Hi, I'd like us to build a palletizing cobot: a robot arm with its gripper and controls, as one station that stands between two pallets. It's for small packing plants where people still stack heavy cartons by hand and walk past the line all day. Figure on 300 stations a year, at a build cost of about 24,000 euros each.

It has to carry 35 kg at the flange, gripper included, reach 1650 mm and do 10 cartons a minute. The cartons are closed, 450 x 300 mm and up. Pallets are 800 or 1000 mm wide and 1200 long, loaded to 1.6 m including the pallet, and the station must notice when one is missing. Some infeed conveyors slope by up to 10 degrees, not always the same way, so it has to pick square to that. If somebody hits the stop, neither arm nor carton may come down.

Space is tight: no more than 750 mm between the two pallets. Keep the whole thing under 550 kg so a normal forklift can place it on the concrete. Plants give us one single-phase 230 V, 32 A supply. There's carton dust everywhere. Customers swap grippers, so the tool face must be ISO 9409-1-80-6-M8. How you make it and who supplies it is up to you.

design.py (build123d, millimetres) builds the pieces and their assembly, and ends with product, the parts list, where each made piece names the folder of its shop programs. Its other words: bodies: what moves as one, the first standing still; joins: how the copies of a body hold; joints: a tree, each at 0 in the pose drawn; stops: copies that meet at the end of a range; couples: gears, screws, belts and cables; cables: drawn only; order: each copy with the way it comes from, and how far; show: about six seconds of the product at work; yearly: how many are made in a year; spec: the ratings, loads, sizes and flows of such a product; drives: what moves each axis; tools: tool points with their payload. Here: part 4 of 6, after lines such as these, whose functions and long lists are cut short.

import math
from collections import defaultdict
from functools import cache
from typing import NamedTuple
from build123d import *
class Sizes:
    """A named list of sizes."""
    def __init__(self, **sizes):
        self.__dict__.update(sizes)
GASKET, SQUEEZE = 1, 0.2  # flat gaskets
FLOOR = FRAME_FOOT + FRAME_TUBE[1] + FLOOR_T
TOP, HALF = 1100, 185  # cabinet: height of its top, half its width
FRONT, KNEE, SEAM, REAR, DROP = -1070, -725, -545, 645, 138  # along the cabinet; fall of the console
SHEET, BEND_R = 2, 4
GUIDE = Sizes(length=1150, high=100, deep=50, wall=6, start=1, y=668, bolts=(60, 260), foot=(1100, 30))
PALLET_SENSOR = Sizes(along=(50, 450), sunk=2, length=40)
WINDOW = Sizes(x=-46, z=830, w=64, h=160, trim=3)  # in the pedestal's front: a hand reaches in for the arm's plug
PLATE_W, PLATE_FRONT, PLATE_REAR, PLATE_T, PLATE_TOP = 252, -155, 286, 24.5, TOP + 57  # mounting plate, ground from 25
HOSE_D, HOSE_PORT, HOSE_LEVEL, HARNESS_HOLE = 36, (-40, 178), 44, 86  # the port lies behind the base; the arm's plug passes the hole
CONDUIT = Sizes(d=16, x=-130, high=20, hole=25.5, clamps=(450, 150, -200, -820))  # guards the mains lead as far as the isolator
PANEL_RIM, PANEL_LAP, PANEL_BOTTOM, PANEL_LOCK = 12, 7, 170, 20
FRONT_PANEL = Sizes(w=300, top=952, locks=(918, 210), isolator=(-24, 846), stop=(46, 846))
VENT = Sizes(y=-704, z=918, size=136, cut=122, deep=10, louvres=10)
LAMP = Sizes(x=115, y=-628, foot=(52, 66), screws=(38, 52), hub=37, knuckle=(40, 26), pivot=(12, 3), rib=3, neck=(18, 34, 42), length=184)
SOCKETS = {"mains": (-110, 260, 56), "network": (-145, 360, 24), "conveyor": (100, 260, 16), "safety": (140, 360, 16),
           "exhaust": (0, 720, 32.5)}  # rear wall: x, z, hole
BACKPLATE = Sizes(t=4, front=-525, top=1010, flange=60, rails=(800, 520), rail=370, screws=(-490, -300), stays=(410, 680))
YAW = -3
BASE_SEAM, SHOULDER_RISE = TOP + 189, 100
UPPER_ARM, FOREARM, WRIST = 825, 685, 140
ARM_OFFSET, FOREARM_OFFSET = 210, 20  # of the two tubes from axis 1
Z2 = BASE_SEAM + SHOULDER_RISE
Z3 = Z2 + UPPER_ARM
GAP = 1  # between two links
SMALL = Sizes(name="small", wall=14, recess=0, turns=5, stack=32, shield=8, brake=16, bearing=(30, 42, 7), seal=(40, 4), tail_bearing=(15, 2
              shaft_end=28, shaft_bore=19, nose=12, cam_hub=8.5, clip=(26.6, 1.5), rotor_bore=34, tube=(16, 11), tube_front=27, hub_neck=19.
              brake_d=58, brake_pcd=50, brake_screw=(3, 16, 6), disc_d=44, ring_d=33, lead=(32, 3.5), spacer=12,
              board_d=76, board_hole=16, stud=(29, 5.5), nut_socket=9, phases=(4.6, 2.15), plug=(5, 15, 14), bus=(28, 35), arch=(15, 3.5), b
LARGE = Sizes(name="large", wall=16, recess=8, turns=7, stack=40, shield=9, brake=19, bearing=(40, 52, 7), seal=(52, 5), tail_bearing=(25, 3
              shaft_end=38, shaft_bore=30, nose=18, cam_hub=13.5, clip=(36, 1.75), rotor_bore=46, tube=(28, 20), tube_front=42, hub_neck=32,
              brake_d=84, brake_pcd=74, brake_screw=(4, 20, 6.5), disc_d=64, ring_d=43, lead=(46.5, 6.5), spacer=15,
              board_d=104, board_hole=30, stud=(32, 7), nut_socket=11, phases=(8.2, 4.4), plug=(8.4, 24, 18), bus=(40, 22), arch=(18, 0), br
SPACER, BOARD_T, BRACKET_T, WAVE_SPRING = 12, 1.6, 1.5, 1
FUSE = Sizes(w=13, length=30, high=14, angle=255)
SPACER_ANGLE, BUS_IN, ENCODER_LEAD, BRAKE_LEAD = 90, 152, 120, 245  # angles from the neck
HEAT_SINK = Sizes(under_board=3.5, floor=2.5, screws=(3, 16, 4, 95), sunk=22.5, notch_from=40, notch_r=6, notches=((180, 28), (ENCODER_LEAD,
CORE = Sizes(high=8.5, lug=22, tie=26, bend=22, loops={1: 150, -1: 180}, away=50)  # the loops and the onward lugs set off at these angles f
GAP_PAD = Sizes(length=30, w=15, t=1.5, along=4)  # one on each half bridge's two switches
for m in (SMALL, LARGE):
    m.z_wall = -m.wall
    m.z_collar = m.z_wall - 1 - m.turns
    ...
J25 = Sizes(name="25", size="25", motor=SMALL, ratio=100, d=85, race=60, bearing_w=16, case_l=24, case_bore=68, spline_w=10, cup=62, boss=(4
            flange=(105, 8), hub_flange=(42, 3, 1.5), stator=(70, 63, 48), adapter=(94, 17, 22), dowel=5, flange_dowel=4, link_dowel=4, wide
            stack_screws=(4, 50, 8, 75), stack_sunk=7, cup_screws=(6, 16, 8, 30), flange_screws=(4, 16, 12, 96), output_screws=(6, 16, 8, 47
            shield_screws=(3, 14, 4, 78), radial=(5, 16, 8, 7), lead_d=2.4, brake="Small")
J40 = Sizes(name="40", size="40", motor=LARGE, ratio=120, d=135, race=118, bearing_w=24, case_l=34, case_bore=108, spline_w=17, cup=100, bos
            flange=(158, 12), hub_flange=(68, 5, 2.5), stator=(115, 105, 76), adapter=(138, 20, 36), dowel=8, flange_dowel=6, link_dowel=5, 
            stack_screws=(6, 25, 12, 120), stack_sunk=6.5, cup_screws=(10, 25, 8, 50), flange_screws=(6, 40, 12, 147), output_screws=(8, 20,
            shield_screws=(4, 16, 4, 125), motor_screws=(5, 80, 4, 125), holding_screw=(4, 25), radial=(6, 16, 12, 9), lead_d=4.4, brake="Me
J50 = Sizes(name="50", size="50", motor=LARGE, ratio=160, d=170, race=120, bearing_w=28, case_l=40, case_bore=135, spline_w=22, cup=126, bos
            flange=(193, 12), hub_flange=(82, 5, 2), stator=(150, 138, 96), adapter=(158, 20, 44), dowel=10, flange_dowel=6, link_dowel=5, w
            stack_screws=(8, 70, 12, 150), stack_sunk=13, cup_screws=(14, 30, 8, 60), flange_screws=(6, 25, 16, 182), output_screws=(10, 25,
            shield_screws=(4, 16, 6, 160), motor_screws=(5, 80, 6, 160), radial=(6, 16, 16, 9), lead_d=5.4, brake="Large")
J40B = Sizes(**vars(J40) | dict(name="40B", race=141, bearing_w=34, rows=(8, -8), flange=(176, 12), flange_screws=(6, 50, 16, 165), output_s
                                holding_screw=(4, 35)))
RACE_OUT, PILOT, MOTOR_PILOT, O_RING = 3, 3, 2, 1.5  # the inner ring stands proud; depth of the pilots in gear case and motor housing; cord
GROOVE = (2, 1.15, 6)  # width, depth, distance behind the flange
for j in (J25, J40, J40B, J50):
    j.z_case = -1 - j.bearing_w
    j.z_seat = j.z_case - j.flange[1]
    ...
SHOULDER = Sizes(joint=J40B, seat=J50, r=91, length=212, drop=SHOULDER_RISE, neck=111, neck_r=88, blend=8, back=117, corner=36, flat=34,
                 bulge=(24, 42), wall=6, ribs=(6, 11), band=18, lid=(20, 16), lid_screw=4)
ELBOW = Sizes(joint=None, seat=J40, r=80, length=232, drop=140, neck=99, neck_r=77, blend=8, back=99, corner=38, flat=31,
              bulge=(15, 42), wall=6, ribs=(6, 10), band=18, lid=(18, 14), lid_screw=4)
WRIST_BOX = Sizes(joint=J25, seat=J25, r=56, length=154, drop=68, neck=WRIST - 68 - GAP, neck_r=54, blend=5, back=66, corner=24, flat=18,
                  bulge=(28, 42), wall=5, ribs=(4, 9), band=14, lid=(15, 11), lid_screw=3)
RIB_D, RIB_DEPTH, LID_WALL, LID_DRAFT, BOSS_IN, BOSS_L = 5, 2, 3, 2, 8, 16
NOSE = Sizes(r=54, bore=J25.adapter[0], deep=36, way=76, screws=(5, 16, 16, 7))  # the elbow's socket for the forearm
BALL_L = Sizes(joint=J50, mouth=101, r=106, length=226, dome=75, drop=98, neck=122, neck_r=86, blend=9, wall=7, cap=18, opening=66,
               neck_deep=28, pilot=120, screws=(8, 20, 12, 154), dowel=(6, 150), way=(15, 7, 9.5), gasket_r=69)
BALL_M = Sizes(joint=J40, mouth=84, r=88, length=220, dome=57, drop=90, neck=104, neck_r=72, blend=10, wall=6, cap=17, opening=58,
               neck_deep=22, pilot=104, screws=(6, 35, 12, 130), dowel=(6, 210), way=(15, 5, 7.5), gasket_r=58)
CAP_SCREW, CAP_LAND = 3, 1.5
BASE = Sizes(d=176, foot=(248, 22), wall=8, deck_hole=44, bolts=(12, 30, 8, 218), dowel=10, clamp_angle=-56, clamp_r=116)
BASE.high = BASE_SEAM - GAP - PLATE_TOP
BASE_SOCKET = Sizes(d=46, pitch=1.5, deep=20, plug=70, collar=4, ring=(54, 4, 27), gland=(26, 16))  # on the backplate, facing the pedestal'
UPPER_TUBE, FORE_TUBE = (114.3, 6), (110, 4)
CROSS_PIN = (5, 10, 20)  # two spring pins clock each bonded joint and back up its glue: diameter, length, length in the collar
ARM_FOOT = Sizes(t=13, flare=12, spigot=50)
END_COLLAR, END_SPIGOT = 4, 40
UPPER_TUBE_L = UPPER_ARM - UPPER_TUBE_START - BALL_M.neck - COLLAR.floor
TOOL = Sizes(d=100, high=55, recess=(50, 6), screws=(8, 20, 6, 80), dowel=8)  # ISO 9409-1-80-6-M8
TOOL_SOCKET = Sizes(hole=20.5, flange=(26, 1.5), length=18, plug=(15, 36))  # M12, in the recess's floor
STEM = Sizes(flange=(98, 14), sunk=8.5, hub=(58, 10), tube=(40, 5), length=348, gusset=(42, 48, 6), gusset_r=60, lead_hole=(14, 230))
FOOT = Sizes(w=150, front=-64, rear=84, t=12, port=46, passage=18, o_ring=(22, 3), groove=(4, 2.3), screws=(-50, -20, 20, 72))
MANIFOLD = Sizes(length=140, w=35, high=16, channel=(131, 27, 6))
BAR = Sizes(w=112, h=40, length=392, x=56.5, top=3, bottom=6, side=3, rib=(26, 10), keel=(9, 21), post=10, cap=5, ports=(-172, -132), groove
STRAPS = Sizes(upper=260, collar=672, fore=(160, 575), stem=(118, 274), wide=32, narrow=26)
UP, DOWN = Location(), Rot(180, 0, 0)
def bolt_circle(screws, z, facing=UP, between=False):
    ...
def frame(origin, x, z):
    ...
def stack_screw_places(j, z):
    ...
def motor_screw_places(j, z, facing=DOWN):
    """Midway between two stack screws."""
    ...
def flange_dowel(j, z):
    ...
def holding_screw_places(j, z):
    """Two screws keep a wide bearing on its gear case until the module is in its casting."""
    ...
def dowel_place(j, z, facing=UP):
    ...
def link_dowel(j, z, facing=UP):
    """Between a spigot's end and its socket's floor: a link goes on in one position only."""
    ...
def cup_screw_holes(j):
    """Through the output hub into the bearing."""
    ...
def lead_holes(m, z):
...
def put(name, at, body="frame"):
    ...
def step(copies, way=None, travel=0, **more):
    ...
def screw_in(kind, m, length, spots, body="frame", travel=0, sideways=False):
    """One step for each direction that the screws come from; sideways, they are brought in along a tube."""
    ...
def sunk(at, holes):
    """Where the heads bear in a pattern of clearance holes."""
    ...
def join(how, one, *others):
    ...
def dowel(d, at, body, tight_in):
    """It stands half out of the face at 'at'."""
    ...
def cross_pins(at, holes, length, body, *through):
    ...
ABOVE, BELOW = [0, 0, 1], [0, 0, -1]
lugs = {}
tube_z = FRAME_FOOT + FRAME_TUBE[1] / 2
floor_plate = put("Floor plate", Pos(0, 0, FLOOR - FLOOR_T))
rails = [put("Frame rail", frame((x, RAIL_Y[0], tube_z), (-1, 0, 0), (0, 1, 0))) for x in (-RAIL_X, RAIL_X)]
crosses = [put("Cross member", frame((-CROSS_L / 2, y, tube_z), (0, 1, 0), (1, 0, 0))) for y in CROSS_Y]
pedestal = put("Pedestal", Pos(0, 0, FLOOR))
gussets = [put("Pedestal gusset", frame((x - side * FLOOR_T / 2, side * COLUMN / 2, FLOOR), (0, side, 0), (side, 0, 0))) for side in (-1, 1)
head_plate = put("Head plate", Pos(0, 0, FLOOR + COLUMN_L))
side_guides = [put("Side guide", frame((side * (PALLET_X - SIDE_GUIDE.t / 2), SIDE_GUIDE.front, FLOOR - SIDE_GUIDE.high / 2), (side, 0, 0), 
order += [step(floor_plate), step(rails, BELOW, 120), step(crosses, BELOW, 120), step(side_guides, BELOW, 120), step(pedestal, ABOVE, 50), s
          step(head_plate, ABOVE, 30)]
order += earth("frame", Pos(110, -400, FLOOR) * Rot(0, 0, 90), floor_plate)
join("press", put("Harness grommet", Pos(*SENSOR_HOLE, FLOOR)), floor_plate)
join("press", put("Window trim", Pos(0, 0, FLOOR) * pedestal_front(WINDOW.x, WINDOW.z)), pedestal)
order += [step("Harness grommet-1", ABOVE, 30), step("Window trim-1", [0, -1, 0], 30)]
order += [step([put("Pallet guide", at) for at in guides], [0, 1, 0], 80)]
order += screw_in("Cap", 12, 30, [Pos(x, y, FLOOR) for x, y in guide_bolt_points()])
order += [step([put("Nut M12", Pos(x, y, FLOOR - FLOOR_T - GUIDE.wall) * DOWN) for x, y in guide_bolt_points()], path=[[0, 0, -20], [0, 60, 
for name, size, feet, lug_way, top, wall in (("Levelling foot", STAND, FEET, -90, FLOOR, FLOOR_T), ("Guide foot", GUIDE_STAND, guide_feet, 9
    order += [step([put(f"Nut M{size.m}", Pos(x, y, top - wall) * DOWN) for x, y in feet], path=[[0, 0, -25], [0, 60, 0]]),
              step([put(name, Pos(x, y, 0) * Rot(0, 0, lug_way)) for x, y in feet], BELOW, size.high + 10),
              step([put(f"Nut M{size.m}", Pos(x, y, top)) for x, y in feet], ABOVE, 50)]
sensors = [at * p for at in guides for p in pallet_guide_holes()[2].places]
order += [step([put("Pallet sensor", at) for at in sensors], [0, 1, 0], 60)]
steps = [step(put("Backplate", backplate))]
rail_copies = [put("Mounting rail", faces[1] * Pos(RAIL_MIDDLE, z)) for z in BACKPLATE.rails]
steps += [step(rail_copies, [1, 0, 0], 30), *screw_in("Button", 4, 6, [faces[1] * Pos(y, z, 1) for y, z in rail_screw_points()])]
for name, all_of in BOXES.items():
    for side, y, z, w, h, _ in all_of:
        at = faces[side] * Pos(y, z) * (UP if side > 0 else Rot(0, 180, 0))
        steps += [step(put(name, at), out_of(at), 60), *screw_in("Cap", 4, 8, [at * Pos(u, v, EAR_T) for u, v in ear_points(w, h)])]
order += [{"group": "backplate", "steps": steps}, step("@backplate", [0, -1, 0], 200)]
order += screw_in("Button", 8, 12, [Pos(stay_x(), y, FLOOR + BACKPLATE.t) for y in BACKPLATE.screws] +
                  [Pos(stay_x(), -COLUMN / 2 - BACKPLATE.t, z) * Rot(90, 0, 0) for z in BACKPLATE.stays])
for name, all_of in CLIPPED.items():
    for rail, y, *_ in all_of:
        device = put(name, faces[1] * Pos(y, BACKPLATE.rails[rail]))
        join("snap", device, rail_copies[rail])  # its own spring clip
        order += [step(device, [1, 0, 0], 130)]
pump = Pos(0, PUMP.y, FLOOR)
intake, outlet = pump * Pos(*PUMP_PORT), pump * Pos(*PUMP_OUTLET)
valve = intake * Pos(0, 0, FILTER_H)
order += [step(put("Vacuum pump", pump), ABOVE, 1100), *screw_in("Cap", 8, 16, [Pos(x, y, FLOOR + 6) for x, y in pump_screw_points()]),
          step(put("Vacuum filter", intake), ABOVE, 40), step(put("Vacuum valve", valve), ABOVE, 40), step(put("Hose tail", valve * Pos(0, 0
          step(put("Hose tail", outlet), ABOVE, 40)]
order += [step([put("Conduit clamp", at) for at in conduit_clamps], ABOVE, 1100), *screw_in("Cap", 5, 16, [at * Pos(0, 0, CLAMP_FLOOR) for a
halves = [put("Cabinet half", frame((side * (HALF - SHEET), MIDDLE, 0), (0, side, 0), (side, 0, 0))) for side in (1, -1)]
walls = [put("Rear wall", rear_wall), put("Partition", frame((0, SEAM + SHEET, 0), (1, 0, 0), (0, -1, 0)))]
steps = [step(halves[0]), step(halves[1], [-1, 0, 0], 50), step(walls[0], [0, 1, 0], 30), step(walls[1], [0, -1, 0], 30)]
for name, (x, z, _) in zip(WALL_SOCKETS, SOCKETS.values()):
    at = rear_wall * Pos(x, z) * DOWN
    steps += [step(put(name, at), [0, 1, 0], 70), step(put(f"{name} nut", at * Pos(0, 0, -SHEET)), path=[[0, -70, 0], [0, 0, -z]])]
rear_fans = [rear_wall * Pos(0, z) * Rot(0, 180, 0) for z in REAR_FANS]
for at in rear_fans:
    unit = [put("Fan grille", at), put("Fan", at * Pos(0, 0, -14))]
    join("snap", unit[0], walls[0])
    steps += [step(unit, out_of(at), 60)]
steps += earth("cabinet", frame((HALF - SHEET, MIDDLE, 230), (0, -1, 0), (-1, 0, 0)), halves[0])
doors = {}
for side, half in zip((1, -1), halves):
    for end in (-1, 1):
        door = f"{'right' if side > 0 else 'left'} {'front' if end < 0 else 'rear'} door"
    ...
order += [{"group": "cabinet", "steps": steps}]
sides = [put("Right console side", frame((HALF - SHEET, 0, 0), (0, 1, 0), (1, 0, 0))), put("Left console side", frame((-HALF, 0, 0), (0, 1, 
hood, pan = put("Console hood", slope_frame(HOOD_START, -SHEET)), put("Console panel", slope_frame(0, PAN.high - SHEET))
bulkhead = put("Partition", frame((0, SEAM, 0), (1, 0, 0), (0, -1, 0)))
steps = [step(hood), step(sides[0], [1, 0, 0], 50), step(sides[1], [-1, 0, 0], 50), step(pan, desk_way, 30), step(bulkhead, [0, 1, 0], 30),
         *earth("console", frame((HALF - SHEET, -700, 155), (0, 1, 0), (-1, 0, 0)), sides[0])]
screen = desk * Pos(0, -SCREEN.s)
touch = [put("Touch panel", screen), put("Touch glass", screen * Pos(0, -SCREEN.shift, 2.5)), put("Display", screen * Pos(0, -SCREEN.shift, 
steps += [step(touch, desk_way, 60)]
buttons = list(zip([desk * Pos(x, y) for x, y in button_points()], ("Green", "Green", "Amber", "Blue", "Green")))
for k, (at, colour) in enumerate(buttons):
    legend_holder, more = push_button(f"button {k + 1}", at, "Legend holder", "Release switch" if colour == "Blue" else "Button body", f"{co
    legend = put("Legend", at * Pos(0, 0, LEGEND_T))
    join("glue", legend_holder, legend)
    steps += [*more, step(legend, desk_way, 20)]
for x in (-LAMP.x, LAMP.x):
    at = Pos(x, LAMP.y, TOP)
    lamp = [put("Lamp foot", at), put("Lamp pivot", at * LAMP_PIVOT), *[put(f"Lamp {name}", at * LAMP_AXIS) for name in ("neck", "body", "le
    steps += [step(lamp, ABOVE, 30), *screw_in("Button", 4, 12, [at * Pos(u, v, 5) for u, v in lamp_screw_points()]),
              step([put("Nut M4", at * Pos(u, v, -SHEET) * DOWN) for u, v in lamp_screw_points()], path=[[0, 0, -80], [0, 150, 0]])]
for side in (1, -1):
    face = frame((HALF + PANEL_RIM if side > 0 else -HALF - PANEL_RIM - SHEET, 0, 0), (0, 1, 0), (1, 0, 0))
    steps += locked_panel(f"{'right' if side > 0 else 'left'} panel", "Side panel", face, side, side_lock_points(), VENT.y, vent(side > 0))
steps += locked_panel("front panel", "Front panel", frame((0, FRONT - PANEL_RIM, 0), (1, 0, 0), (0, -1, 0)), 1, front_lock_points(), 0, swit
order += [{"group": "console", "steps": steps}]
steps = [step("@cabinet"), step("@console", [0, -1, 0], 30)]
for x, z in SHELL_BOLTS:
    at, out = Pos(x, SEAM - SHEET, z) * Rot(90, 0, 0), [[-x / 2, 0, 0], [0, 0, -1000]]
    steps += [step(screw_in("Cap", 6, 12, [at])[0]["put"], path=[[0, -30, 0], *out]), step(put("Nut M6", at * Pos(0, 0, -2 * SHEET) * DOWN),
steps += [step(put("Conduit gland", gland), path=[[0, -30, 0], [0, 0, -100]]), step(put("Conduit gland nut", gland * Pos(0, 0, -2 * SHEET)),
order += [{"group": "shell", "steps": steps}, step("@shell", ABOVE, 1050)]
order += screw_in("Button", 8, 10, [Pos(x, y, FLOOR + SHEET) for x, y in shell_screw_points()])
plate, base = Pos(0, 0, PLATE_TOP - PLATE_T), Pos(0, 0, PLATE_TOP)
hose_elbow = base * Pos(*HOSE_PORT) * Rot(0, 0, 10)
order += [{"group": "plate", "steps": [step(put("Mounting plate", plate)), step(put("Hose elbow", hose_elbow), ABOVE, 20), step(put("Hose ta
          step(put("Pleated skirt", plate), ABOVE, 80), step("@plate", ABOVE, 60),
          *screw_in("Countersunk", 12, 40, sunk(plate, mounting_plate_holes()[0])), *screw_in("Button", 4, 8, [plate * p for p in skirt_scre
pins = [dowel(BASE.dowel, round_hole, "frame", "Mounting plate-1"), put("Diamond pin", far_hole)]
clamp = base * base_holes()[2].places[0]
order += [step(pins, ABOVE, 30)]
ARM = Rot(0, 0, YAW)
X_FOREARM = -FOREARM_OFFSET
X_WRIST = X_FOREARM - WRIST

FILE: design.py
# name, size, frame of the housing (+z out of the joint, +x toward the neck), turn of the output's dowels in that frame,
# body of the housing, body of the output, casting, range, degrees a second
AXES = [Sizes(name=name, size=size, at=ARM * frame(*at), turn=turn, fixed=fixed, output=output, casting=casting, travel=travel, speed=speed)
        for name, size, at, turn, fixed, output, casting, travel, speed in [
    ("base", J40B, ((0, 0, BASE_SEAM), (-1, 0, 0), (0, 0, -1)), YAW, "shoulder", "frame", SHOULDER, (-180 - YAW, 180 - YAW), 180),
    ("shoulder", J50, ((BALL_L.drop - ARM_OFFSET, 0, Z2), (0, 0, 1), (1, 0, 0)), 0, "upper arm", "shoulder", BALL_L, (-180, 180), 120),
    ("elbow", J40, ((BALL_M.drop - ARM_OFFSET, 0, Z3), (0, 0, -1), (1, 0, 0)), -90, "upper arm", "forearm", BALL_M, (-90, 270), 150),
    ("wrist pitch", J25, ((X_FOREARM - WRIST_BOX.drop, FOREARM, Z3), (0, -1, 0), (-1, 0, 0)), 0, "forearm", "wrist 1", WRIST_BOX, (-180, 180), 210),
    ("wrist yaw", J25, ((X_WRIST, FOREARM + WRIST_BOX.drop, Z3), (1, 0, 0), (0, 1, 0)), -90, "wrist 1", "wrist 2", WRIST_BOX, (-180, 180), 210),
    ("tool roll", J25, ((X_WRIST, FOREARM + WRIST, Z3 - WRIST_BOX.drop), (0, -1, 0), (0, 0, -1)), 90, "wrist 2", "tool", WRIST_BOX, (-180, 180), 210)]]
LINKS = ["frame", "shoulder", "upper arm", "forearm", "wrist 1", "wrist 2", "tool"]
# Torque at the joint, N m: the motor's rated torque (1.75, 5.4 and 8.5 N m) x ratio x 0.8; the peak is the gear's.
# The motors give their rated torque up to 3000 rpm, and run to 4000 rpm with less.
TORQUE = {"25": (140, 204), "40": (518, 802), "50": (1088, 1534)}
HOUSINGS = {SHOULDER: ("Shoulder", "lid"), BALL_L: ("Arm root", "cap"), BALL_M: ("Arm head", "cap"), ELBOW: ("Elbow", "lid"), WRIST_BOX: ("Wrist", "lid")}


TWISTED = ("base", "shoulder")  # the axes that twist the 16 mm2 cores


def on_bracket(axis):
    return axis.at * Pos(0, 0, axis.size.z_motor + axis.size.motor.z_bracket) * DOWN


def tie_down(k, spots):
    """Cable ties take the cores' twist and pull off their lugs."""
    ties = [put("Cable tie", on_bracket(AXES[k]) * at, AXES[k].fixed) for at in spots]
    join("tie", f"Tie bracket-{k + 1}", *ties)
    return [step(tie, in_place="wound") for tie in ties]


def close(casting, at, body):
    """Gasket and lid or cap go on once the leads are plugged."""
    name, cover_kind = HOUSINGS[casting]
    if casting in (BALL_L, BALL_M):
        z, m, length, points, wall = cap_seat(casting), CAP_SCREW, 8, cap_points(casting), 2
    else:
        z, m, length, points, wall = -casting.length, casting.lid_screw, 10, lid_screw_points(casting), LID_WALL
    face = at * Pos(0, 0, z) * DOWN
    seat = face * Pos(0, 0, GASKET - SQUEEZE)
    return [step(put(f"{name} gasket", face * Pos(0, 0, -SQUEEZE / 2), body), out_of(face), 40), step(put(f"{name} {cover_kind}", seat, body), out_of(face), 40),
            *screw_in("Cap", m, length, [seat * Pos(x, y, wall) for x, y in points], body, 40)]


def build_joint(k, axis):
    """Rotor, motor and gear side on the bench, then the module into its housing. Returns the steps that build this unit."""
    j, m, at, fixed, output, rotor = axis.size, axis.size.motor, axis.at, axis.fixed, axis.output, f"{axis.name} rotor"
    turned_at, motor, front, back = at * Rot(0, 0, axis.turn), at * Pos(0, 0, j.z_motor), out_of(at), out_of(at, -1)
    deeper = Pos(0, 0, J40B.z_case - J40.z_case if j is J40B else 0)  # the gear lies behind the wider bearing
    own = lambda name, place, body: put(f"{name} {j.name}", place, body)
    sized = lambda name, place, body: put(f"{name} {j.size}", place, body)
    shared = lambda name, z, body, place=motor: put(f"{m.name.title()} {name}", place * Pos(0, 0, z), body)
    bearing = lambda kind, z, inner, outer: [shared(f"{kind} bearing inner", z, inner), shared(f"{kind} bearing outer", z, outer)]
    group = lambda name, *steps: order.append({"group": f"{axis.name} {name}", "steps": list(steps)})
    far = 60 - m.z_bracket

    # The rotor is bonded and balanced on the bench, and guided into the stator on a mandrel through its bore. The seal goes in after it.
    shaft, magnets, cam = shared("rotor shaft", 0, rotor), sized("Rotor", motor, rotor), sized("Wave generator", motor, rotor)
    near_bearing, far_bearing = bearing("rotor", m.z_wall - WAVE_SPRING, rotor, fixed), bearing("rotor", m.z_brake, rotor, fixed)
    group("shaft", step(shaft), step(magnets, back, far), step(near_bearing, front, 50))
    housing, stator, shield = sized("Motor housing", motor, fixed), sized("Stator", motor, fixed), sized("End shield", motor, fixed)
    spring, seal = shared("wave spring", m.z_wall + m.bearing[2] - WAVE_SPRING, fixed), shared("lip seal", -MOTOR_PILOT - m.seal[1], fixed)
    liners = [shared("lead sleeve", 0, fixed, motor * p) for p in lead_holes(m, m.z_brake)]
    clips = shared("retaining ring", m.cam_hub, rotor), shared("retaining ring", m.z_hub - m.clip[1], rotor)
    brake_hub, brake, disc = shared("brake hub", 0, rotor), put(f"{j.brake} brake", motor, fixed), put(f"{j.brake} brake disc", motor, rotor)
    group("motor", step(housing), step(stator, back, far), step(spring, back, far), step(f"@{axis.name} shaft", back, far), step(shield, back, far),
          *screw_in("Cap", *j.shield_screws[:2], sunk(motor, end_shield_holes(j)[0]), fixed), step(liners, back, 30), step(far_bearing, back, 50), step(brake_hub, back, 50),
          step([brake, disc], back, 50), *screw_in("Cap", *m.brake_screw[:2], [motor * p for p in brake_screw_places(m, m.z_back + m.brake_screw[2])], fixed),
          step(clips[1], back, 20), step(seal, front, 30), step(cam, front, 30), step(clips[0], front, 20))

    # The dowel is pressed into the loose bearing, with an anvil under the inner ring alone, so that the rollers take none of the force.
    outer, inner, case = own("Output bearing outer", at, fixed), own("Output bearing inner", turned_at, output), own("Gear case", at, fixed)
    group("bearing", step([inner, outer]), step(dowel(j.dowel, turned_at * dowel_place(j, RACE_OUT)[0], output, inner), front, 30))

    # The cup is screwed to its bearing, and both splines are in mesh, before the wave generator is turned in.
    # The output is turned against a dial gauge for the runout before the stack screws are tightened.
    # The faces on both sides of the circular spline get anaerobic flange sealant, which keeps the grease in and doubles their grip.
    cup, hub, tube_copy = sized("Flexspline", turned_at * deeper, output), sized("Output hub", turned_at * deeper, output), shared("output shaft", 0, output)
    cup_screws = screw_in("Cap", *j.cup_screws[:2], sunk(turned_at, cup_screw_holes(j)), output, 80)
    stack = screw_in("Cap", *j.stack_screws[:2], [at * p for p in stack_screw_places(j, j.z_stack_heads)], fixed)
    gear = [step(cup), step(hub, back, 80), step(f"@{axis.name} bearing", front, 20), *cup_screws, step(tube_copy, back, 60), step(case, back, far + 80)]
    spline, drive = step(sized("Circular spline", at * deeper, fixed), back, far + 40), step(f"@{axis.name} motor", back, far + 40)
    if j.wide:
        gear += screw_in("Cap", *j.holding_screw, [at * p for p in holding_screw_places(j, j.z_flange_heads)], fixed)
    if m is LARGE:
        gear += [spline, *stack, drive, *screw_in("Cap", *j.motor_screws[:2], [motor * p for p in motor_screw_places(j, m.z_brake)], fixed)]
    else:
        gear += [spline, drive, *stack]

    tail, sleeve = bearing("tail", m.z_back - 5, output, rotor), sized("Cable sleeve", at * deeper, output)
    rings = shared("motor encoder ring", 0, rotor), shared("output encoder ring", 0, output)
    on_board = motor * Pos(0, 0, m.z_board) * DOWN
    board, plug = (shared(name, 0, fixed, on_board) for name in ("drive board", "motor plug"))
    spacers = lambda length, z: step([put("Spacer" if length == SPACER else "Long spacer", motor * p, fixed) for p in spacer_places(m, z)], back, 20)
    bracket = put("Tie bracket" if axis.name in TWISTED else f"{m.name.title()} cable bracket", on_bracket(axis), fixed)
    cooling = []
    if m is LARGE:
        sink = put("Heat sink", motor, fixed)
        pads = [put("Gap pad", on_board * Pos(*middle, -HEAT_SINK.under_board) * Rot(0, 0, turn) * Pos(GAP_PAD.along, 0), fixed) for middle, turn in bridge_places(m).values()]
        join("glue", sink, *pads)  # by their own tack
        cooling = [step(sink, back, 50), *screw_in("Cap", *HEAT_SINK.screws[:2], sunk(motor, heat_sink_holes()[0]), fixed, 50), step(pads, back, 20)]
    group("module", *gear, step(sized("O-ring", at * Pos(0, 0, j.z_seat - GROOVE[2]), fixed), back, far + 60),
          step(tail, back, 20), step(rings[0], back, 20), step(rings[1], back, 20), step(shared("encoder reader", 0, fixed), back, 20), spacers(m.spacer, m.z_back - 2), *cooling,
          step(plug, back, 30), step(board, back, 20), spacers(SPACER, m.z_board - BOARD_T), step(bracket, back, 20),
          *screw_in("Cap", 3, 6, [motor * p for p in spacer_places(m, m.z_bracket - BRACKET_T)], fixed), step(sleeve, front, far + 80))
    join("glue", stator, housing)
    join("glue", shield, *liners)
    join("glue", shaft, magnets)
    join("glue", tube_copy, hub)
    # These get a medium-strength retaining compound, which a puller parts cold; flats carry the torque of cam and brake hub.
    join("glue", shaft, cam, brake_hub, rings[0])
    join("glue", tube_copy, rings[1], sleeve)
    join("snap", shaft, *clips)
    join("press", shaft, near_bearing[0], far_bearing[0], tail[1])
    join("press", housing, seal)
    join("solder", board, plug)

    casting = put(f"{HOUSINGS[axis.casting][0]} housing", at, fixed)
    unit = [step(casting), step(dowel(j.flange_dowel, at * flange_dowel(j, j.z_seat)[0], fixed, casting), front, 60), step(f"@{axis.name} module", front, far + 100),
            *screw_in("Cap", *j.flange_screws[:2], [at * p for p in bolt_circle(j.flange_screws, j.z_flange_heads, between=True)], fixed, 70)]
    if j is J40B:
        unit += [step(put("Base", base), front, 30), *screw_in("Cap", *j.output_screws[:2], [turned_at * p for p in bolt_circle(j.output_screws, j.z_face)], travel=150)]
    else:
        adapter = sized("Output adapter", turned_at, output)
        unit += [step(adapter, front, 30), *screw_in("Cap", *j.output_screws[:2], sunk(turned_at, output_adapter_holes(j)[0]), output),
                 step(dowel(j.link_dowel, turned_at * link_dowel(j, j.z_face)[0], output, adapter), front, 20)]
    order.append({"group": f"{axis.name} unit", "steps": unit})

    way = xyz(Plane(ARM).from_local_coords(((0, 0, 1), (1, 0, 0), (1, 0, 0), (1, 0, 0), (0, 1, 0), (0, 0, 1))[k]))
    joints.insert(k, {"name": axis.name, "type": "hinge", "on": LINKS[k], "moves": LINKS[k + 1], "at": xyz(at.position), "axis": way, "range": list(axis.travel)})
    joints.append({"name": rotor, "type": "hinge", "on": fixed, "moves": rotor, "at": xyz(motor.position), "axis": way})
    couples.append({"follows": rotor, "drive": axis.name, "ratio": -j.ratio if fixed == LINKS[k] else j.ratio, "between": [cam, cup], "unit": True})
    drives.append({"joint": axis.name, "by": [stator, magnets], "rated": TORQUE[j.size][0], "peak": TORQUE[j.size][1], "speed": axis.speed, "brake": True})
    return unit


def fasten(at, holes, screws, band, face, body):
    """Radial screws through a neck into the spigot, and the band over them."""
    steps = screw_in("Countersunk", *screws[:2], sunk(at, holes), body, 30)
    return steps + [step(put(band, face, body), in_place="opened")]


units = {axis.name: build_joint(k, axis) for k, axis in enumerate(AXES)}
at1, at2, at3, at4 = (axis.at for axis in AXES[:4])
# The shoulder housing overhangs some of the foot bolts; axis 1 is turned to bring a straight driver to each.
# The harness hangs from the base, and its plug goes down the pedestal first. A hand, through the left front door, draws it out of the window and mates it.
# The loop in the pedestal holds 400 of slack, so the plug is mated and parted with the base bolted down or on the hoist.
base_plug = places["Base socket"][0] * PLUG_SEAT
plug_way = [[0, -point(base_plug, 0, 0, BASE_SOCKET.plug / 2).Y, 0], [-WINDOW.x, 0, 0], [0, 0, PLATE_TOP - WINDOW.z + 60]]
order += [step([put("Base plug", base_plug), put("Base plug ring", base_plug)], path=plug_way),
          step("@base unit", ABOVE, 70), *screw_in("Cap", *BASE.bolts[:2], sunk(base, base_holes()[0]), travel=50, sideways=True),
          step("@shoulder unit", out_of(at2, -1), 40), *fasten(at1, ribbed_holes(SHOULDER)[1], J50.radial, "Shoulder band", at1 * neck_frame(SHOULDER), "shoulder"),
          *tie_down(0, tie_places(False) + tie_places(True)), *close(SHOULDER, at1, "shoulder")]

# ---------------------------------------------------------------- upper arm and forearm
arm_root, arm_head = at2 * neck_frame(BALL_L), at3 * neck_frame(BALL_M)
upper_tube = arm_root * Pos(0, 0, ARM_FOOT.t + ARM_FOOT.flare)
upper = [put("Arm foot", arm_root, "upper arm"), put("Upper arm tube", upper_tube, "upper arm"), put("Arm collar", arm_head, "upper arm")]
join("glue", upper[1], upper[0], upper[2])  # structural epoxy; the cross pins hold the ends in line while it cures
fuse = at3 * Rot(0, 0, FUSE.angle) * Pos(LARGE.brake_pcd / 2, 0, J40.z_motor + LARGE.z_bracket - BRACKET_T) * DOWN
join("glue", put("Wrist fuse", fuse, "upper arm"), "Large cable bracket-1")  # self-adhesive base
# The collar is screwed to the elbow's unit before the tube is in the driver's way.
units["elbow"] += [step(dowel(BALL_M.dowel[0], arm_head * tube_dowel(BALL_M, 0)[0], "upper arm", "Arm head housing-1"), BELOW, 20), step(upper[2], BELOW, 20),
                   *screw_in("Cap", *BALL_M.screws[:2], sunk(arm_head, arm_collar_holes()[0]), "upper arm")]
order += [{"group": "upper arm", "steps": [step(upper[0]), step(upper[1], ABOVE, 60), *cross_pins(upper_tube, upper_arm_tube_holes()[0], CROSS_PIN[1], "upper arm", upper[1], upper[0]),
                                           step("@elbow unit", ABOVE, 40), *cross_pins(arm_head, arm_collar_holes()[2], CROSS_PIN[2], "upper arm", upper[2], upper[1])]},
          step(dowel(BALL_L.dowel[0], arm_root * tube_dowel(BALL_L, 0)[0], "upper arm", "Arm root housing-1"), ABOVE, 20), step("@upper arm", ABOVE, 20),
          *screw_in("Cap", *BALL_L.screws[:2], sunk(arm_root, arm_foot_holes()[0]), "upper arm", sideways=True), step("Wrist fuse-1", out_of(fuse), 40),
          *tie_down(1, tie_places(False)), *close(BALL_L, at2, "upper arm"), *close(BALL_M, at3, "upper arm")]

elbow = ARM * frame((X_FOREARM, ELBOW.drop, Z3), (-1, 0, 0), (0, 1, 0))
forward = out_of(elbow)
fore_tube, fore_tip = elbow * Pos(0, 0, END_COLLAR), at4 * neck_frame(WRIST_BOX)
fore = [put("Forearm root", elbow, "forearm"), put("Forearm tube", fore_tube, "forearm"), put("Forearm tip", fore_tip, "forearm")]
join("glue", fore[1], fore[0], fore[2])  # structural epoxy; the cross pins hold the ends in line while it cures
steps = [step(fore[0]), step(fore[1], forward, 60), step(fore[2], forward, 60)]
for end, at, holes, pins in zip(fore[::2], (elbow, fore_tip), (forearm_root_holes(), forearm_tip_holes()), forearm_tube_holes()):
    spot = at * holes[1].places[0]
    steps += [*cross_pins(fore_tube, pins, CROSS_PIN[1], "forearm", fore[1], end), step(dowel(J25.link_dowel, spot, "forearm", end), out_of(spot), 20)]
order += [step(put("Elbow housing", elbow, "forearm"), out_of(at3), 40), *fasten(elbow, ribbed_holes(ELBOW)[1], J40.radial, "Elbow band", elbow * neck_frame(ELBOW), "forearm"),
          {"group": "forearm", "steps": steps}, step("@forearm", forward, 60),
          *fasten(elbow, ribbed_holes(ELBOW)[0], NOSE.screws, "Wrist band", elbow, "forearm"), *close(ELBOW, elbow, "forearm")]

# ---------------------------------------------------------------- wrist and gripper
for axis in AXES[3:]:
    neck = axis.at * neck_frame(WRIST_BOX)
    order += [step(f"@{axis.name} unit", out_of(neck, -1), 30), *fasten(axis.at, ribbed_holes(WRIST_BOX)[1], J25.radial, "Wrist band", neck, axis.fixed),
              *close(WRIST_BOX, axis.at, axis.fixed)]
tool = ARM * Pos(X_WRIST, FOREARM + WRIST, Z3 - WRIST_BOX.drop - GAP)
tool_face = tool * Pos(0, 0, -TOOL.high)
tool_socket = tool_face * Pos(0, 0, TOOL.recess[1] + TOOL_SOCKET.flange[1]) * DOWN
order += [{"group": "flange", "steps": [step(put("Tool flange", tool, "tool")), step([put(name, tool_socket, "tool") for name in ("Tool socket", "Tool plug")], BELOW, 30),
                                        step(put("Tool socket nut", tool_socket * Pos(0, 0, TOOL.recess[1] + TOOL_SOCKET.flange[1] - 12), "tool"), ABOVE, 60)]},
          step("@flange", BELOW, 30), *fasten(tool, tool_flange_holes()[2], J25.radial, "Wrist band", tool, "tool")]

stem = tool_face * Pos(0, 0, -STEM.flange[1] - STEM.hub[1] - STEM.length)
stem_foot = stem * Pos(0, 0, -FOOT.t)
bars, hose_port = [stem_foot * Pos(x, 0) for x in (-BAR.x, BAR.x)], stem * Pos(0, FOOT.port, MANIFOLD.high)
welded = [put("Stem foot", stem_foot, "tool"), put("Stem tube", stem, "tool"), put("Stem flange", tool_face, "tool"), put("Manifold", hose_port * Pos(0, 0, -MANIFOLD.high / 2), "tool")]
ribs = [put("Stem gusset", stem * Rot(0, 0, angle) * Pos(STEM.tube[0] / 2, STEM.gusset[2] / 2) * Rot(90, 0, 0), "tool") for angle in (0, 180, 270)]
join("weld", welded[1], welded[0], *ribs)  # TIG fillets
join("glue", welded[1], welded[2])  # structural epoxy
join("weld", welded[0], welded[3], *ribs)
stem_hole = stem * stem_tube_holes()[0].places[0]
join("press", put("Stem grommet", stem_hole, "tool"), welded[1])
foot_rings = [put("Foot O-ring", stem_foot * Pos(x, y, FOOT.groove[1] - FOOT.o_ring[1] / 2), "tool") for x, y in foot_passages()]
order += [{"group": "stem", "steps": [step(welded[0]), step(welded[3], ABOVE, 20), step(welded[1], ABOVE, 20), step(ribs, ABOVE, 360), step(welded[2], ABOVE, 80),
                                      *cross_pins(stem, stem_tube_holes()[1], CROSS_PIN[1], "tool", welded[1], welded[2]),
                                      step("Stem grommet-1", out_of(stem_hole), 20), step(foot_rings, BELOW, 10)]}]
steps = [step([put("Vacuum bar", at, "tool") for at in bars])]
for end in (-1, 1):
    ends = [at * frame((0, end * BAR.length / 2, 0), (-end, 0, 0), (0, end, 0)) for at in bars]
    caps = [at * Pos(0, 0, GASKET - SQUEEZE) for at in ends]
    steps += [step([put("Bar gasket", at * Pos(0, 0, -SQUEEZE / 2), "tool") for at in ends], out_of(ends[0]), 20), step([put("Bar cap", at, "tool") for at in caps], out_of(ends[0]), 20),
              *screw_in("Button", 4, 14, [p for at in caps for p in sunk(at, bar_cap_holes()[0])], "tool")]
cups = [at * p for at in bars for p in cup_places()]

ports = [at * Pos(0, y) for at in bars for y in BAR.ports]
steps += [step([put(name, at, "tool") for name in ("Cup fitting", "Suction cup")], BELOW, 20) for at in cups]  # all pipe threads get sealant
steps += [step([put(name, at, "tool") for name, at in zip(("Vacuum relief valve", "Vacuum switch", "Port plug", "Port plug"), ports)], ABOVE, 20), step("@stem", ABOVE, 20),
          *screw_in("Cap", 6, 25, [stem_foot * Pos(x, y, FOOT.t) for x, y in foot_screw_points()], "tool"), step(put("Hose tail", hose_port, "tool"), path=[[0, 0, 20], [0, 60, 0]])]
pin = dowel(TOOL.dowel, tool_face * tool_dowel(0, UP)[0], "tool", "Tool flange-1")
order += [{"group": "gripper", "steps": steps}, step(pin, BELOW, 20), step("@gripper", BELOW, 50), *screw_in("Cap", *TOOL.screws[:2], sunk(tool_face, stem_flange_holes()[0]), "tool", sideways=True)]

# ---------------------------------------------------------------- what holds the hose
# The holder on the base only guides it: as the base turns, the hose slides through and draws on its loop.
HOSE_ON_FOREARM = 18  # degrees from the top toward the upper arm's side
straps = {**{name: ("upper arm", upper[1], [ARM * frame((-ARM_OFFSET, 0, Z2 + z), (0, -1, 0), (0, 0, -1))]) for name, z in (("Upper arm strap", STRAPS.upper), ("Collar strap", STRAPS.collar))},
          "Forearm strap": ("forearm", fore[1], [ARM * Pos(X_FOREARM, y, Z3) * Rot(0, -HOSE_ON_FOREARM, 0) * frame((0, 0, 0), (0, 0, 1), (0, 1, 0)) for y in STRAPS.fore]),
          "Stem strap": ("tool", welded[1], [tool_face * frame((0, 0, -z), (0, 1, 0), (0, 0, 1)) for z in STRAPS.stem])}
for name, (body, held, spots) in straps.items():
    for at in spots:
        join("tie", put(name, at, body), held)
        order += [step(bodies[body][-1], in_place="wound")]
order += [step(put("Hose clamp", clamp), path=[[0, 0, 10], xyz(Plane(clamp).x_dir * 100)]), *screw_in("Cap", 6, 16, [clamp * Pos(0, 0, CLAMP_FLOOR)], travel=75)]


# ================================================================ cables and the hose
def lead(d, finish, *corners):
    """A cable along straight runs between corners (body, point), bent at three diameters and more."""
    points, through = [Vector(p) for _, p in corners], []
    runs = [b - a for a, b in zip(points, points[1:])]
    turns = [0, *(a.get_angle(b) for a, b in zip(runs, runs[1:])), 0]
    wanted = [3.1 * d * math.tan(math.radians(turn / 2)) * (turn >= 8) for turn in turns]
    room = [1, *(min(1, (run.length - 0.2) / max(a + b, 0.1)) for run, a, b in zip(runs, wanted, wanted[1:])), 1]
    ways = [run.normalized() for run in (runs[0], *runs, runs[-1])]
    for k, (body, _) in enumerate(corners):
        before, after, reach = ways[k], ways[k + 1], wanted[k] * min(room[k:k + 2])
        if reach:
            through += [[body, xyz(points[k] - before * reach), xyz(before)], [body, xyz(points[k] + after * reach), xyz(after)]]
        else:
            through.append([body, xyz(points[k]), xyz((before + after).normalized())])
    return {"d": d, "finish": finish, "through": through}


def polar(at, r, angle, z):
    return point(at * Rot(0, 0, angle), r, 0, z)


BUS_D, PLUS, MINUS, BUS = 4, 1, -1, 0
COLOUR = {PLUS: "red rubber", MINUS: "black rubber", BUS: "#6a3d9a rubber"}


def board_top(axis):
    return axis.size.z_motor + axis.size.motor.z_board - BOARD_T


def bundle(core, d):
    """A core's place among the three that lie in a triangle."""
    return (d / 3, core * (d / 2 + 0.05)) if core else (-d / 2 - 0.2, 0)


def over_board(axis, p, high):
    return axis.fixed, point(axis.at, p.X, p.Y, board_top(axis) - high)


def through_joint(axis, core, d):
    """From the output adapter, through the hollow shaft, to the board."""
    m, at, top, (x, y) = axis.size.motor, axis.at, board_top(axis), bundle(core, d)
    x = -x if axis.name in TWISTED else x  # there the cores lie on the side that their loops set off to
    tube_run = [(axis.output, point(at, x, y, axis.size.z_case + 6)), (axis.fixed, point(at, x, y, top + 16))]
    if not core:
        crown, lean = top - m.arch[0], m.arch[1]
        return tube_run + [(axis.fixed, p) for p in (point(at, x, y, crown), polar(at, m.bus[0] - lean, BUS_IN, crown), polar(at, m.bus[0], BUS_IN, top - 5))]
    if axis.name not in TWISTED:
        return tube_run + [(axis.fixed, point(at, x, y, top - 6)), (axis.fixed, point(at, m.stud[0], core * m.stud[1], top - 6))]
    start, centre, arrives = core_loop(core)
    turn = core * (core * (CORE.loops[core] - arrives) % 360) / 3
    loop = [centre + heading(CORE.loops[core] + 90 * core - (k + 0.5) * turn) * (CORE.bend / math.cos(math.radians(turn / 2))) for k in range(3)]
    return tube_run + [over_board(axis, p, CORE.high) for p in (start, *loop, stud_point(core))]


def beside_joint(axis, core, d):
    """From the board, between the module and the casting, out through the neck."""
    j, m, at, top, drop = axis.size, axis.size.motor, axis.at, board_top(axis), axis.casting.drop
    rim, lane = m.board_d / 2, j.d / 2 + {J25: 6, J40: 8, J50: 7}[j]
    x, y = bundle(core, d)
    if core:
        side, dive = core * m.stud[1], math.radians(60)
        bend = m.stud[0] + CORE.lug + CORE.bend * math.tan(dive / 2)
        down = [point(at, bend, side, top - 6), point(at, lane, side, top - 6 + (lane - bend) * math.tan(dive))] if j is J50 else [point(at, lane, side, top - 6)]
        corners = [point(at, m.stud[0], side, top - 6), *down]
    else:
        down = [polar(at, lane, m.bus[1], top - 2.5)] if m is SMALL else [polar(at, rim + 5, m.bus[1], top - 2.5), polar(at, lane, m.bus[1], top - 7.5 + lane - rim)]
        corners = [polar(at, rim - 2.5, m.bus[1], top - 2.5), *down, polar(at, lane, m.bus[1] / 2, (top - drop) / 2 + 8)]
    return [(axis.fixed, p) for p in corners + [point(at, lane, y, -drop - x), point(at, axis.casting.neck + (-6 if m is SMALL else 20), y, -drop - x)]]


def shoulder_slack(core):
    """From the board of axis 1 to the neck, in a loop between the motor and the casting, which swings as axis 2 turns."""
    axis, lane = AXES[0], SHOULDER.r - SHOULDER.wall - 4
    at, top, (x, y) = axis.at, board_top(axis), bundle(core, LARGE.wire)
    low = x - SHOULDER.drop + (LARGE.wire + 1) * (core == MINUS)  # minus crosses under plus
    if core:
        stud, way, upper = stud_point(core), heading(core * CORE.away), top - CORE.high + 2 * CORE.bend + 1
        out = stud + way * (math.sqrt(lane ** 2 - stud.cross(way).length ** 2) - stud.dot(way))
        loop = [(75, upper), (110, upper), (110, low), (75, low), (40, low)]
        corners = [point(at, stud.X, stud.Y, top - CORE.high), point(at, out.X, out.Y, top - CORE.high), point(at, out.X, out.Y, upper),
                   *[polar(at, lane, core * angle, z) for angle, z in loop], point(at, lane, -y, low)]
    else:
        loop = [(LARGE.bus[1], top - 2.5), (LARGE.bus[1], top + 24), (-LARGE.bus[1], top + 24), (-LARGE.bus[1], top + 56), (0, top + 56)]
        corners = [polar(at, LARGE.board_d / 2 - 1, LARGE.bus[1], top - 2.5), *[polar(at, lane - 7, angle, z) for angle, z in loop], point(at, lane - 7, y, low)]
    return [(axis.fixed, p) for p in corners]


def arm_tail(core):
    """From the plug through the pedestal's window, in a slack loop, and up to the base. The three lie in a braided sleeve, which is not drawn"""
    x, y = bundle(core, LARGE.wire)
    dip, start = WINDOW.z - WINDOW.h, point(base_plug, 0, 0, BASE_SOCKET.plug)
    loop = [(start.Y, WINDOW.z + x), (-60 + x, WINDOW.z + x), (-60 + x, dip + x), (50 - x, dip + x), (50 - x, WINDOW.z)]
    return [("frame", p) for p in (*[(WINDOW.x + y, along, z) for along, z in loop], point(at1, -x, y, BASE_SEAM - TOP + 80))]


def arm_harness(core):
    heavy, light = (LARGE.wire, SMALL.wire) if core else (BUS_D, BUS_D)
    a1, a2, a3, a4, a5, a6 = AXES
    x, y = bundle(core, light)
    feed, fused = through_joint(a3, core, light)[::-1], []
    if core == PLUS:
        fuse_in, fuse_out = ([("upper arm", point(fuse, 0, end * (FUSE.length / 2 + out), FUSE.high / 2)) for out in (0, 16)] for end in (-1, 1))
        level = J40.z_motor + LARGE.z_bracket - BRACKET_T - FUSE.high / 2
        over = lambda u, v: ("upper arm", point(at3, u, v, level))
        fused = [(light, [feed[0], ("upper arm", point(at3, 14, LARGE.stud[1], board_top(a3) - 6)), over(20, -18), *fuse_in[::-1]])]
        feed = [*fuse_out, over(-34, 0), over(x, y), *feed[2:]]
    crossing = [("upper arm", point(upper_tube, -1.5 * heavy, 0, UPPER_TUBE_L / 2))] * (core == MINUS)  # minus changes sides with plus
    hops = [*fused, (heavy, arm_tail(core) + through_joint(a1, core, heavy)), (heavy, shoulder_slack(core) + through_joint(a2, core, heavy)),
            (heavy, beside_joint(a2, core, heavy) + crossing + beside_joint(a3, core, heavy)[::-1]),
            (light, feed + [("forearm", point(elbow, y, -x, -ELBOW.drop)), ("forearm", point(elbow, y, -x, 0))] + beside_joint(a4, core, light)[::-1]),
            (light, through_joint(a4, core, light)[::-1] + beside_joint(a5, core, light)[::-1]),
            (light, through_joint(a5, core, light)[::-1] + beside_joint(a6, core, light)[::-1])]
    return [lead(d, COLOUR[core], *corners) for d, corners in hops]


def joint_leads(axis):
    """Motor, brake and encoder to the joint's own board."""
    j, m, top = axis.size, axis.size.motor, board_top(axis)
    spot, back, rim = lambda r, angle, z: (axis.fixed, polar(axis.at, r, angle, z)), j.z_motor + m.z_back, m.board_d / 2
    round_rim = lambda r, angle, z: [spot(r, angle, z), spot(rim + 7, angle, z), spot(rim + 7, angle, top - 2.5), spot(rim - 1, angle, top - 2.5)]
    phase = lambda x, y: [(axis.fixed, point(axis.at, x, y, z)) for z in (j.z_motor + m.z_stack_end - m.turns, top + BOARD_T + m.plug[2])]
    return [*[lead(j.lead_d, "orange rubber", *phase(x, y)) for x, y in phase_holes(m)],
            lead(2, "blue rubber", *round_rim(m.brake_d / 2, BRAKE_LEAD, back + 8)), lead(1.5, "grey rubber", *round_rim(m.ring_d / 2 + 2.5, ENCODER_LEAD, back - 5))]


def gripper_leads():
    """From the last board's spare bus socket, whose plug also holds the 120 ohm terminator, to the tool socket; from the tool plug to the vacuum switch."""
    z, angle = STEM.lead_hole
    return [lead(4, "grey rubber", *through_joint(AXES[5], BUS, 0)[::-1], ("tool", point(tool_socket, 0, 0, -TOOL_SOCKET.length))),
            lead(4, "grey rubber", *[("tool", p) for p in (point(tool_socket, 0, 0, TOOL_SOCKET.plug[1]), point(stem, 0, 0, z),
                                                           polar(stem, -BAR.x / math.cos(math.radians(angle)), angle, z), point(ports[1], 0, 7.5, FOOT.t + z))])]


def vacuum_hose():
    """From the elbow on the mounting plate, round the base, up the arm and down the stem."""
    def held(body, at, r, sign):
        return body, point(at, r + HOSE_D / 2 + 1), Plane(at).z_dir * sign
    upper_at, collar_at, fore_at, stem_at = (spots for _, _, spots in straps.values())
    arm = lambda body, *p: (body, point(ARM, *p), None)
    spots = [("frame", point(hose_elbow, 55, 0, HOSE_LEVEL), Plane(hose_elbow).x_dir), ("frame", Vector(150, 222, PLATE_TOP + 46), None),
             ("frame", Vector(262, 165, PLATE_TOP + 48), None), ("frame", Vector(232, 45, PLATE_TOP + 50), None),
             *[("frame", point(clamp, 0, end * CLAMP_L / 2, CLAMP_Z), -Plane(clamp).y_dir) for end in (1, -1)],
             ("frame", Vector(-45, -185, PLATE_TOP + 28), None), ("frame", Vector(-150, -228, PLATE_TOP + 24), None),
             arm("shoulder", -222, -222, Z2 - 95), arm("upper arm", -226, -172, Z2 + 52),
             held("upper arm", upper_at[0], UPPER_TUBE[0] / 2, -1), arm("upper arm", -216, -86, Z2 + 460), held("upper arm", collar_at[0], BALL_M.neck_r, -1),
             arm("upper arm", -185, -121, Z3 - 15), arm("upper arm", -168, -106, Z3 + 110), arm("upper arm", -144, -24, Z3 + 222), arm("forearm", -95, 146, Z3 + 298),
             arm("forearm", -69, 256, Z3 + 275), arm("forearm", -95, 369, Z3 + 175), arm("forearm", -83, 449, Z3 + 99), held("forearm", fore_at[1], FORE_TUBE[0] / 2, 1),
             arm("forearm", -36, 800, Z3 + 122), arm("wrist 1", -40, 995, Z3 + 168), arm("wrist 2", -90, 1068, Z3 + 85), arm("wrist 2", -146, 950, Z3 - 100),
             held("tool", stem_at[0], STEM.tube[0] / 2, -1), held("tool", stem_at[1], STEM.tube[0] / 2, -1), ("tool", point(hose_port, 0, 0, 40), Vector(0, 0, -1))]
    ways = [way or (spots[k + 1][1] - p).normalized() + (p - spots[k - 1][1]).normalized() for k, (_, p, way) in enumerate(spots)]
    return {"d": HOSE_D, "finish": "black rubber", "through": [[body, xyz(p), xyz(way.normalized())] for (body, p, _), way in zip(spots, ways)]}

def cabinet_leads():
    def terminal(name, end, along=0, k=0):
        """On a device's top (1) or bottom (-1), and a bend's length clear of it."""
        if name in BOXES:
            side, y, z, _, h, _ = BOXES[name][k]
        else:
            side, (rail, y, _, h, _) = 1, CLIPPED[name][k]
            z = BACKPLATE.rails[rail]
        return [(side * 30, y + along, z + end * h / 2), (side * 30, y + along, z + end * (h / 2 + 30))]

    def wire(d, finish, start, via, end):
        return lead(d, finish, *[("frame", p) for p in (*start, *via, *end[::-1])])

    def behind(at, deep):
        return [point(at, 0, 0, -deep), point(at, 0, 0, -deep - 40)]

    front = lambda x, z: Pos(x, FRONT - PANEL_RIM - SHEET, z) * Rot(90, 0, 0)
    socket_back = lambda name: behind(Pos(SOCKETS[name][0], REAR, SOCKETS[name][1]) * Rot(-90, 0, 0), 24)
    mains, low, data, yellow = "dark grey rubber", "blue rubber", COLOUR[BUS], "yellow rubber"
    bar, lug = lambda along: terminal("Earth bar", 1, along), lambda name: [point(lugs[name]), point(lugs[name], 20)]
    row = lambda along, end=1: terminal("Terminal row", end, along)
    control = lambda along, end=1: terminal("Controller", end, along)
    chopper_y, socket_y = BOXES["Brake chopper"][0][1], BOXES["Base socket"][0][1]
    leads = [
        wire(HOSE_D, "black rubber", [point(valve, 0, 0, VALVE_H + 40), point(valve, 0, 0, VALVE_H + 160)], [], [(*HOSE_PORT, PLATE_TOP - PLATE_T - 40), (*HOSE_PORT, 900)]),
        wire(HOSE_D, "black rubber", [point(outlet, 0, 0, 40)], [(0, outlet.position.Y, SOCKETS["exhaust"][1])], [(0, REAR - SILENCER.tail, SOCKETS["exhaust"][1])]),
        # mains; the first is the conduit with the lead in it
        wire(CONDUIT.d, mains, [socket_back("mains")[0], (SOCKETS["mains"][0], 560, SOCKETS["mains"][1])], [(CONDUIT.x, 520, FLOOR + CONDUIT.high), (CONDUIT.x, -920, FLOOR + CONDUIT.high)],
             [(FRONT_PANEL.isolator[0], y, FRONT_PANEL.isolator[1] - 6) for y in (FRONT - PANEL_RIM - SHEET + ISOLATOR_BACK, -920)]),
        wire(10, mains, behind(front(FRONT_PANEL.isolator[0], FRONT_PANEL.isolator[1] + 12), ISOLATOR_BACK), [(45, -860, 740), (45, -590, 400), (30, -470, 330)], terminal("Mains filter", 1, -45)),
        wire(9, mains, terminal("Mains filter", 1, 0), [(135, -495, 330), (135, -495, 690)], terminal("Circuit breaker", -1, -8)),
        wire(8, mains, terminal("Circuit breaker", -1, 8), [], terminal("Pump breaker", -1, 14)), wire(8, mains, terminal("Pump breaker", -1, -14), [], terminal("Control breaker", -1)),
        wire(9, mains, terminal("Circuit breaker", 1), [(30, -580, 873), (-130, -580, 780), (-130, -470, 395)], terminal("Drive supply", 1, -148)),
        wire(6, mains, terminal("Pump breaker", 1), [], terminal("Contactor", 1, -10)),
        wire(7, mains, terminal("Contactor", -1), [(135, -280, 715), (135, 400, 715), (0, 485, 420)], [point(pump, 0, 80, 190), point(pump, 0, 80, 225)]),
        *[wire(5, mains, terminal("Control breaker", 1, along), [(140, y, 900), (140, y, 400)], terminal(name, -1)) for name, along, y in (("Control supply", -8, -440), ("Brake supply", 8, -192))],
        # earth
        wire(5, yellow, socket_back("mains"), [(-115, 500, 220), (-115, -570, 220), (85, -570, 280), (85, -320, 280)], bar(-77)),
        wire(4, yellow, lug("frame"), [(110, -300, 250)], bar(-49)), wire(4, yellow, lug("cabinet"), [(120, -60, 260), (120, -230, 300), (30, -230, 300)], bar(63)),
        wire(4, yellow, lug("console"), [(110, -600, 260), (90, -300, 290)], bar(-35)),
        *[wire(4, yellow, lug(name), [slack, (95, -600, 300 + 10 * k), (95, -280, 300 + 10 * k)], bar(14 * k - 21))
          for k, (name, slack) in enumerate((("right panel", (130, -800, 200)), ("left panel", (-100, -800, 260)), ("front panel", (60, -950, 200))))],
        wire(4, yellow, [point(pump, 25, 60, 190), point(pump, 25, 60, 225)], [(140, 465, 385), (140, -200, 335), (30, -200, 335)], bar(77)),
        wire(4, yellow, terminal("Mains filter", 1, 50), [], bar(-63)), wire(4, yellow, terminal("Control supply", -1, 12), [(30, -300, 350)], bar(21)),
        wire(4, yellow, terminal("Brake supply", -1, 12), [], bar(49)),
        wire(5, yellow, terminal("Drive supply", 1, -162), [(-30, -560, 395), (50, -560, 370), (50, -240, 370)], bar(35)),
        # the 48 V bus: plus through the breaker and both contactors
        wire(LARGE.wire, COLOUR[PLUS], terminal("Drive supply", 1, 147)[:1], [], terminal("Bus breaker", -1)[:1]),
        wire(LARGE.wire, COLOUR[PLUS], terminal("Bus breaker", 1), [], terminal("DC contactor", 1, 0, 1)),
        wire(LARGE.wire, COLOUR[PLUS], terminal("DC contactor", -1, 0, 1), [], terminal("DC contactor", -1)),
        wire(LARGE.wire, COLOUR[PLUS], terminal("DC contactor", 1), [(-110, -400, 515), (-110, -390, 800)], terminal("Brake chopper", -1, 20)),
        wire(LARGE.wire, COLOUR[MINUS], terminal("Drive supply", 1, 102), [(-125, -220, 395), (-125, -430, 800)], terminal("Brake chopper", -1, -20)),
        *[wire(LARGE.wire, COLOUR[core], terminal("Brake chopper", 1, 20 * core)[:1], [(-30, y, 985 - 8 * core) for y in (chopper_y + 20 * core, socket_y - 10 * core)],
               terminal("Base socket", 1, -10 * core)[:1]) for core in (PLUS, MINUS)],
        wire(BUS_D, data, control(socket_y - BOXES["Controller"][0][1])[:1], [], terminal("Base socket", -1)[:1]),
        # the stop: coils and mirror contacts, the control rail, and the inputs
        *[wire(4, low, terminal("Safety relay", 1, 6 * k - 18), [(60, -300, 905 + 10 * k), (60, -550 - 10 * k, 905 + 10 * k), (-90 - 6 * k, -550 - 10 * k, 545 + 8 * k), (-90 - 6 * k, y - 24, 545 + 8 * k)],
               terminal("DC contactor", 1, -24, k)) for k, (_, y, *_) in enumerate(BOXES["DC contactor"])],
        wire(4, low, terminal("Brake supply", 1), [], terminal("Safety relay", -1, 14)),
        wire(4, low, terminal("Safety relay", 1, -6), [(30, -285, 955), (-30, -285, 955), (-30, -300, 900)], control(22)),
        wire(4, low, socket_back("safety"), [(150, 520, 700), (150, -150, 700), (70, -150, 880)], terminal("Safety relay", 1, 16)),
        # 24 V
        wire(4, low, row(55), [(125, -245, 640), (125, -250, 880)], terminal("Contactor", 1, 14)),
        wire(5, data, row(-55, -1), [(30, -585, 420), (-30, -585, 520)], control(-70, -1)),
        *[wire(4, low, behind(at, 39), [(125, 500, 665 + 10 * k), (125, -330 - 10 * k, 665 + 10 * k)], row(-38 - 6 * k)) for k, at in enumerate(rear_fans)],
        wire(5, low, terminal("Control supply", 1), [], row(-70)),
        wire(5, low, row(-70, -1), [(30, -370, 440), (30, -570, 440), (-30, -570, 500)], control(-100, -1)),
        wire(5, low, row(70), [], terminal("Safety relay", -1)),
        wire(5, "orange rubber", behind(front(*FRONT_PANEL.stop), 42 - LEGEND_T), [(70, -900, 930), (70, -260, 930)], terminal("Safety relay", 1, 6)),
        wire(6, data, behind(screen, 40), [(-60, -570, 900), (-100, -470, 790)], control(-80)),
        wire(6, data, socket_back("network"), [(-145, 520, 530), (-145, -220, 530)], control(90, -1)),
        wire(4, low, socket_back("conveyor"), [(150, 520, 320), (150, -230, 400)], row(60, -1)),
        wire(4, low, [point(valve, 40, 0, 40), point(valve, 130, 0, 40)], [(130, -255, 460)], row(45, -1)),
        wire(4, low, [(HALF - 25, VENT.y, VENT.z), (HALF - 60, VENT.y, VENT.z)], [(120, -570, 660), (120, -350, 640)], row(-50))]
    for door, wall in doors.items():  # an earth strap with a loop for the door's swing
        loop = [point(wall, *p) for p in ((200, 0, -50), (190, 60, -130), (60, 60, -110), (20, 80, -30))]
        leads.append(lead(4, yellow, *[(door, p) for p in lug(door)], *[("frame", p) for p in (*loop, *lug(f"{door} post")[::-1])]))
    for k, (at, colour) in enumerate(buttons):
        if colour == "Blue":  # both its channels go to the safety relay
            leads.append(wire(5, "orange rubber", behind(at, 42 - LEGEND_T), [(80, -900, 945), (80, -250, 945)], terminal("Safety relay", 1, 11)))
        else:
            leads.append(wire(3, low, behind(at, 42 - LEGEND_T), [(90 + 4 * k, -800, 630), (90 + 4 * k, -330 + 10 * k, 630)], row(-30 + 10 * k)))
    for side in (-1, 1):
        leads.append(wire(4, low, [(side * LAMP.x, LAMP.y, TOP + LAMP.hub - 4), (side * LAMP.x, LAMP.y, TOP - 90)], [(115 + 5 * side, -600, 650), (115 + 5 * side, -265 + 5 * side, 650)], row(35 + 5 * side)))
    for k, at in enumerate(sensors):
        x, y, z = SENSOR_HOLE[0] + 4.2 * (k - 1.5), GUIDE.y + GUIDE.deep + 8, tube_z - 15 + 10 * k
        leads.append(wire(4, low, [point(at, 0, 0, -PALLET_SENSOR.length), (at.position.X, y, tube_z)], [(x, y, z), (x, y, 10), (x, SENSOR_HOLE[1], 10), (x, SENSOR_HOLE[1], 175), (x, -280 + 10 * k, 175)], row(-10 + 10 * k, -1)))
    return leads


# ================================================================ the list of pieces
WHITE, GREY, BLACK, ALU = "#f4f4f1 paint", "#d9dcdb paint", "black paint", "anodised aluminium"


def made(material, finish, *names, **more):
    return {name: {"folder": name.lower().replace(" ", "_"), "material": material, "finish": finish, **more} for name in names}


def bought(what, material, finish, grams, **more):
    return {"bought": what, "material": material, "finish": finish, "grams": grams, **more}
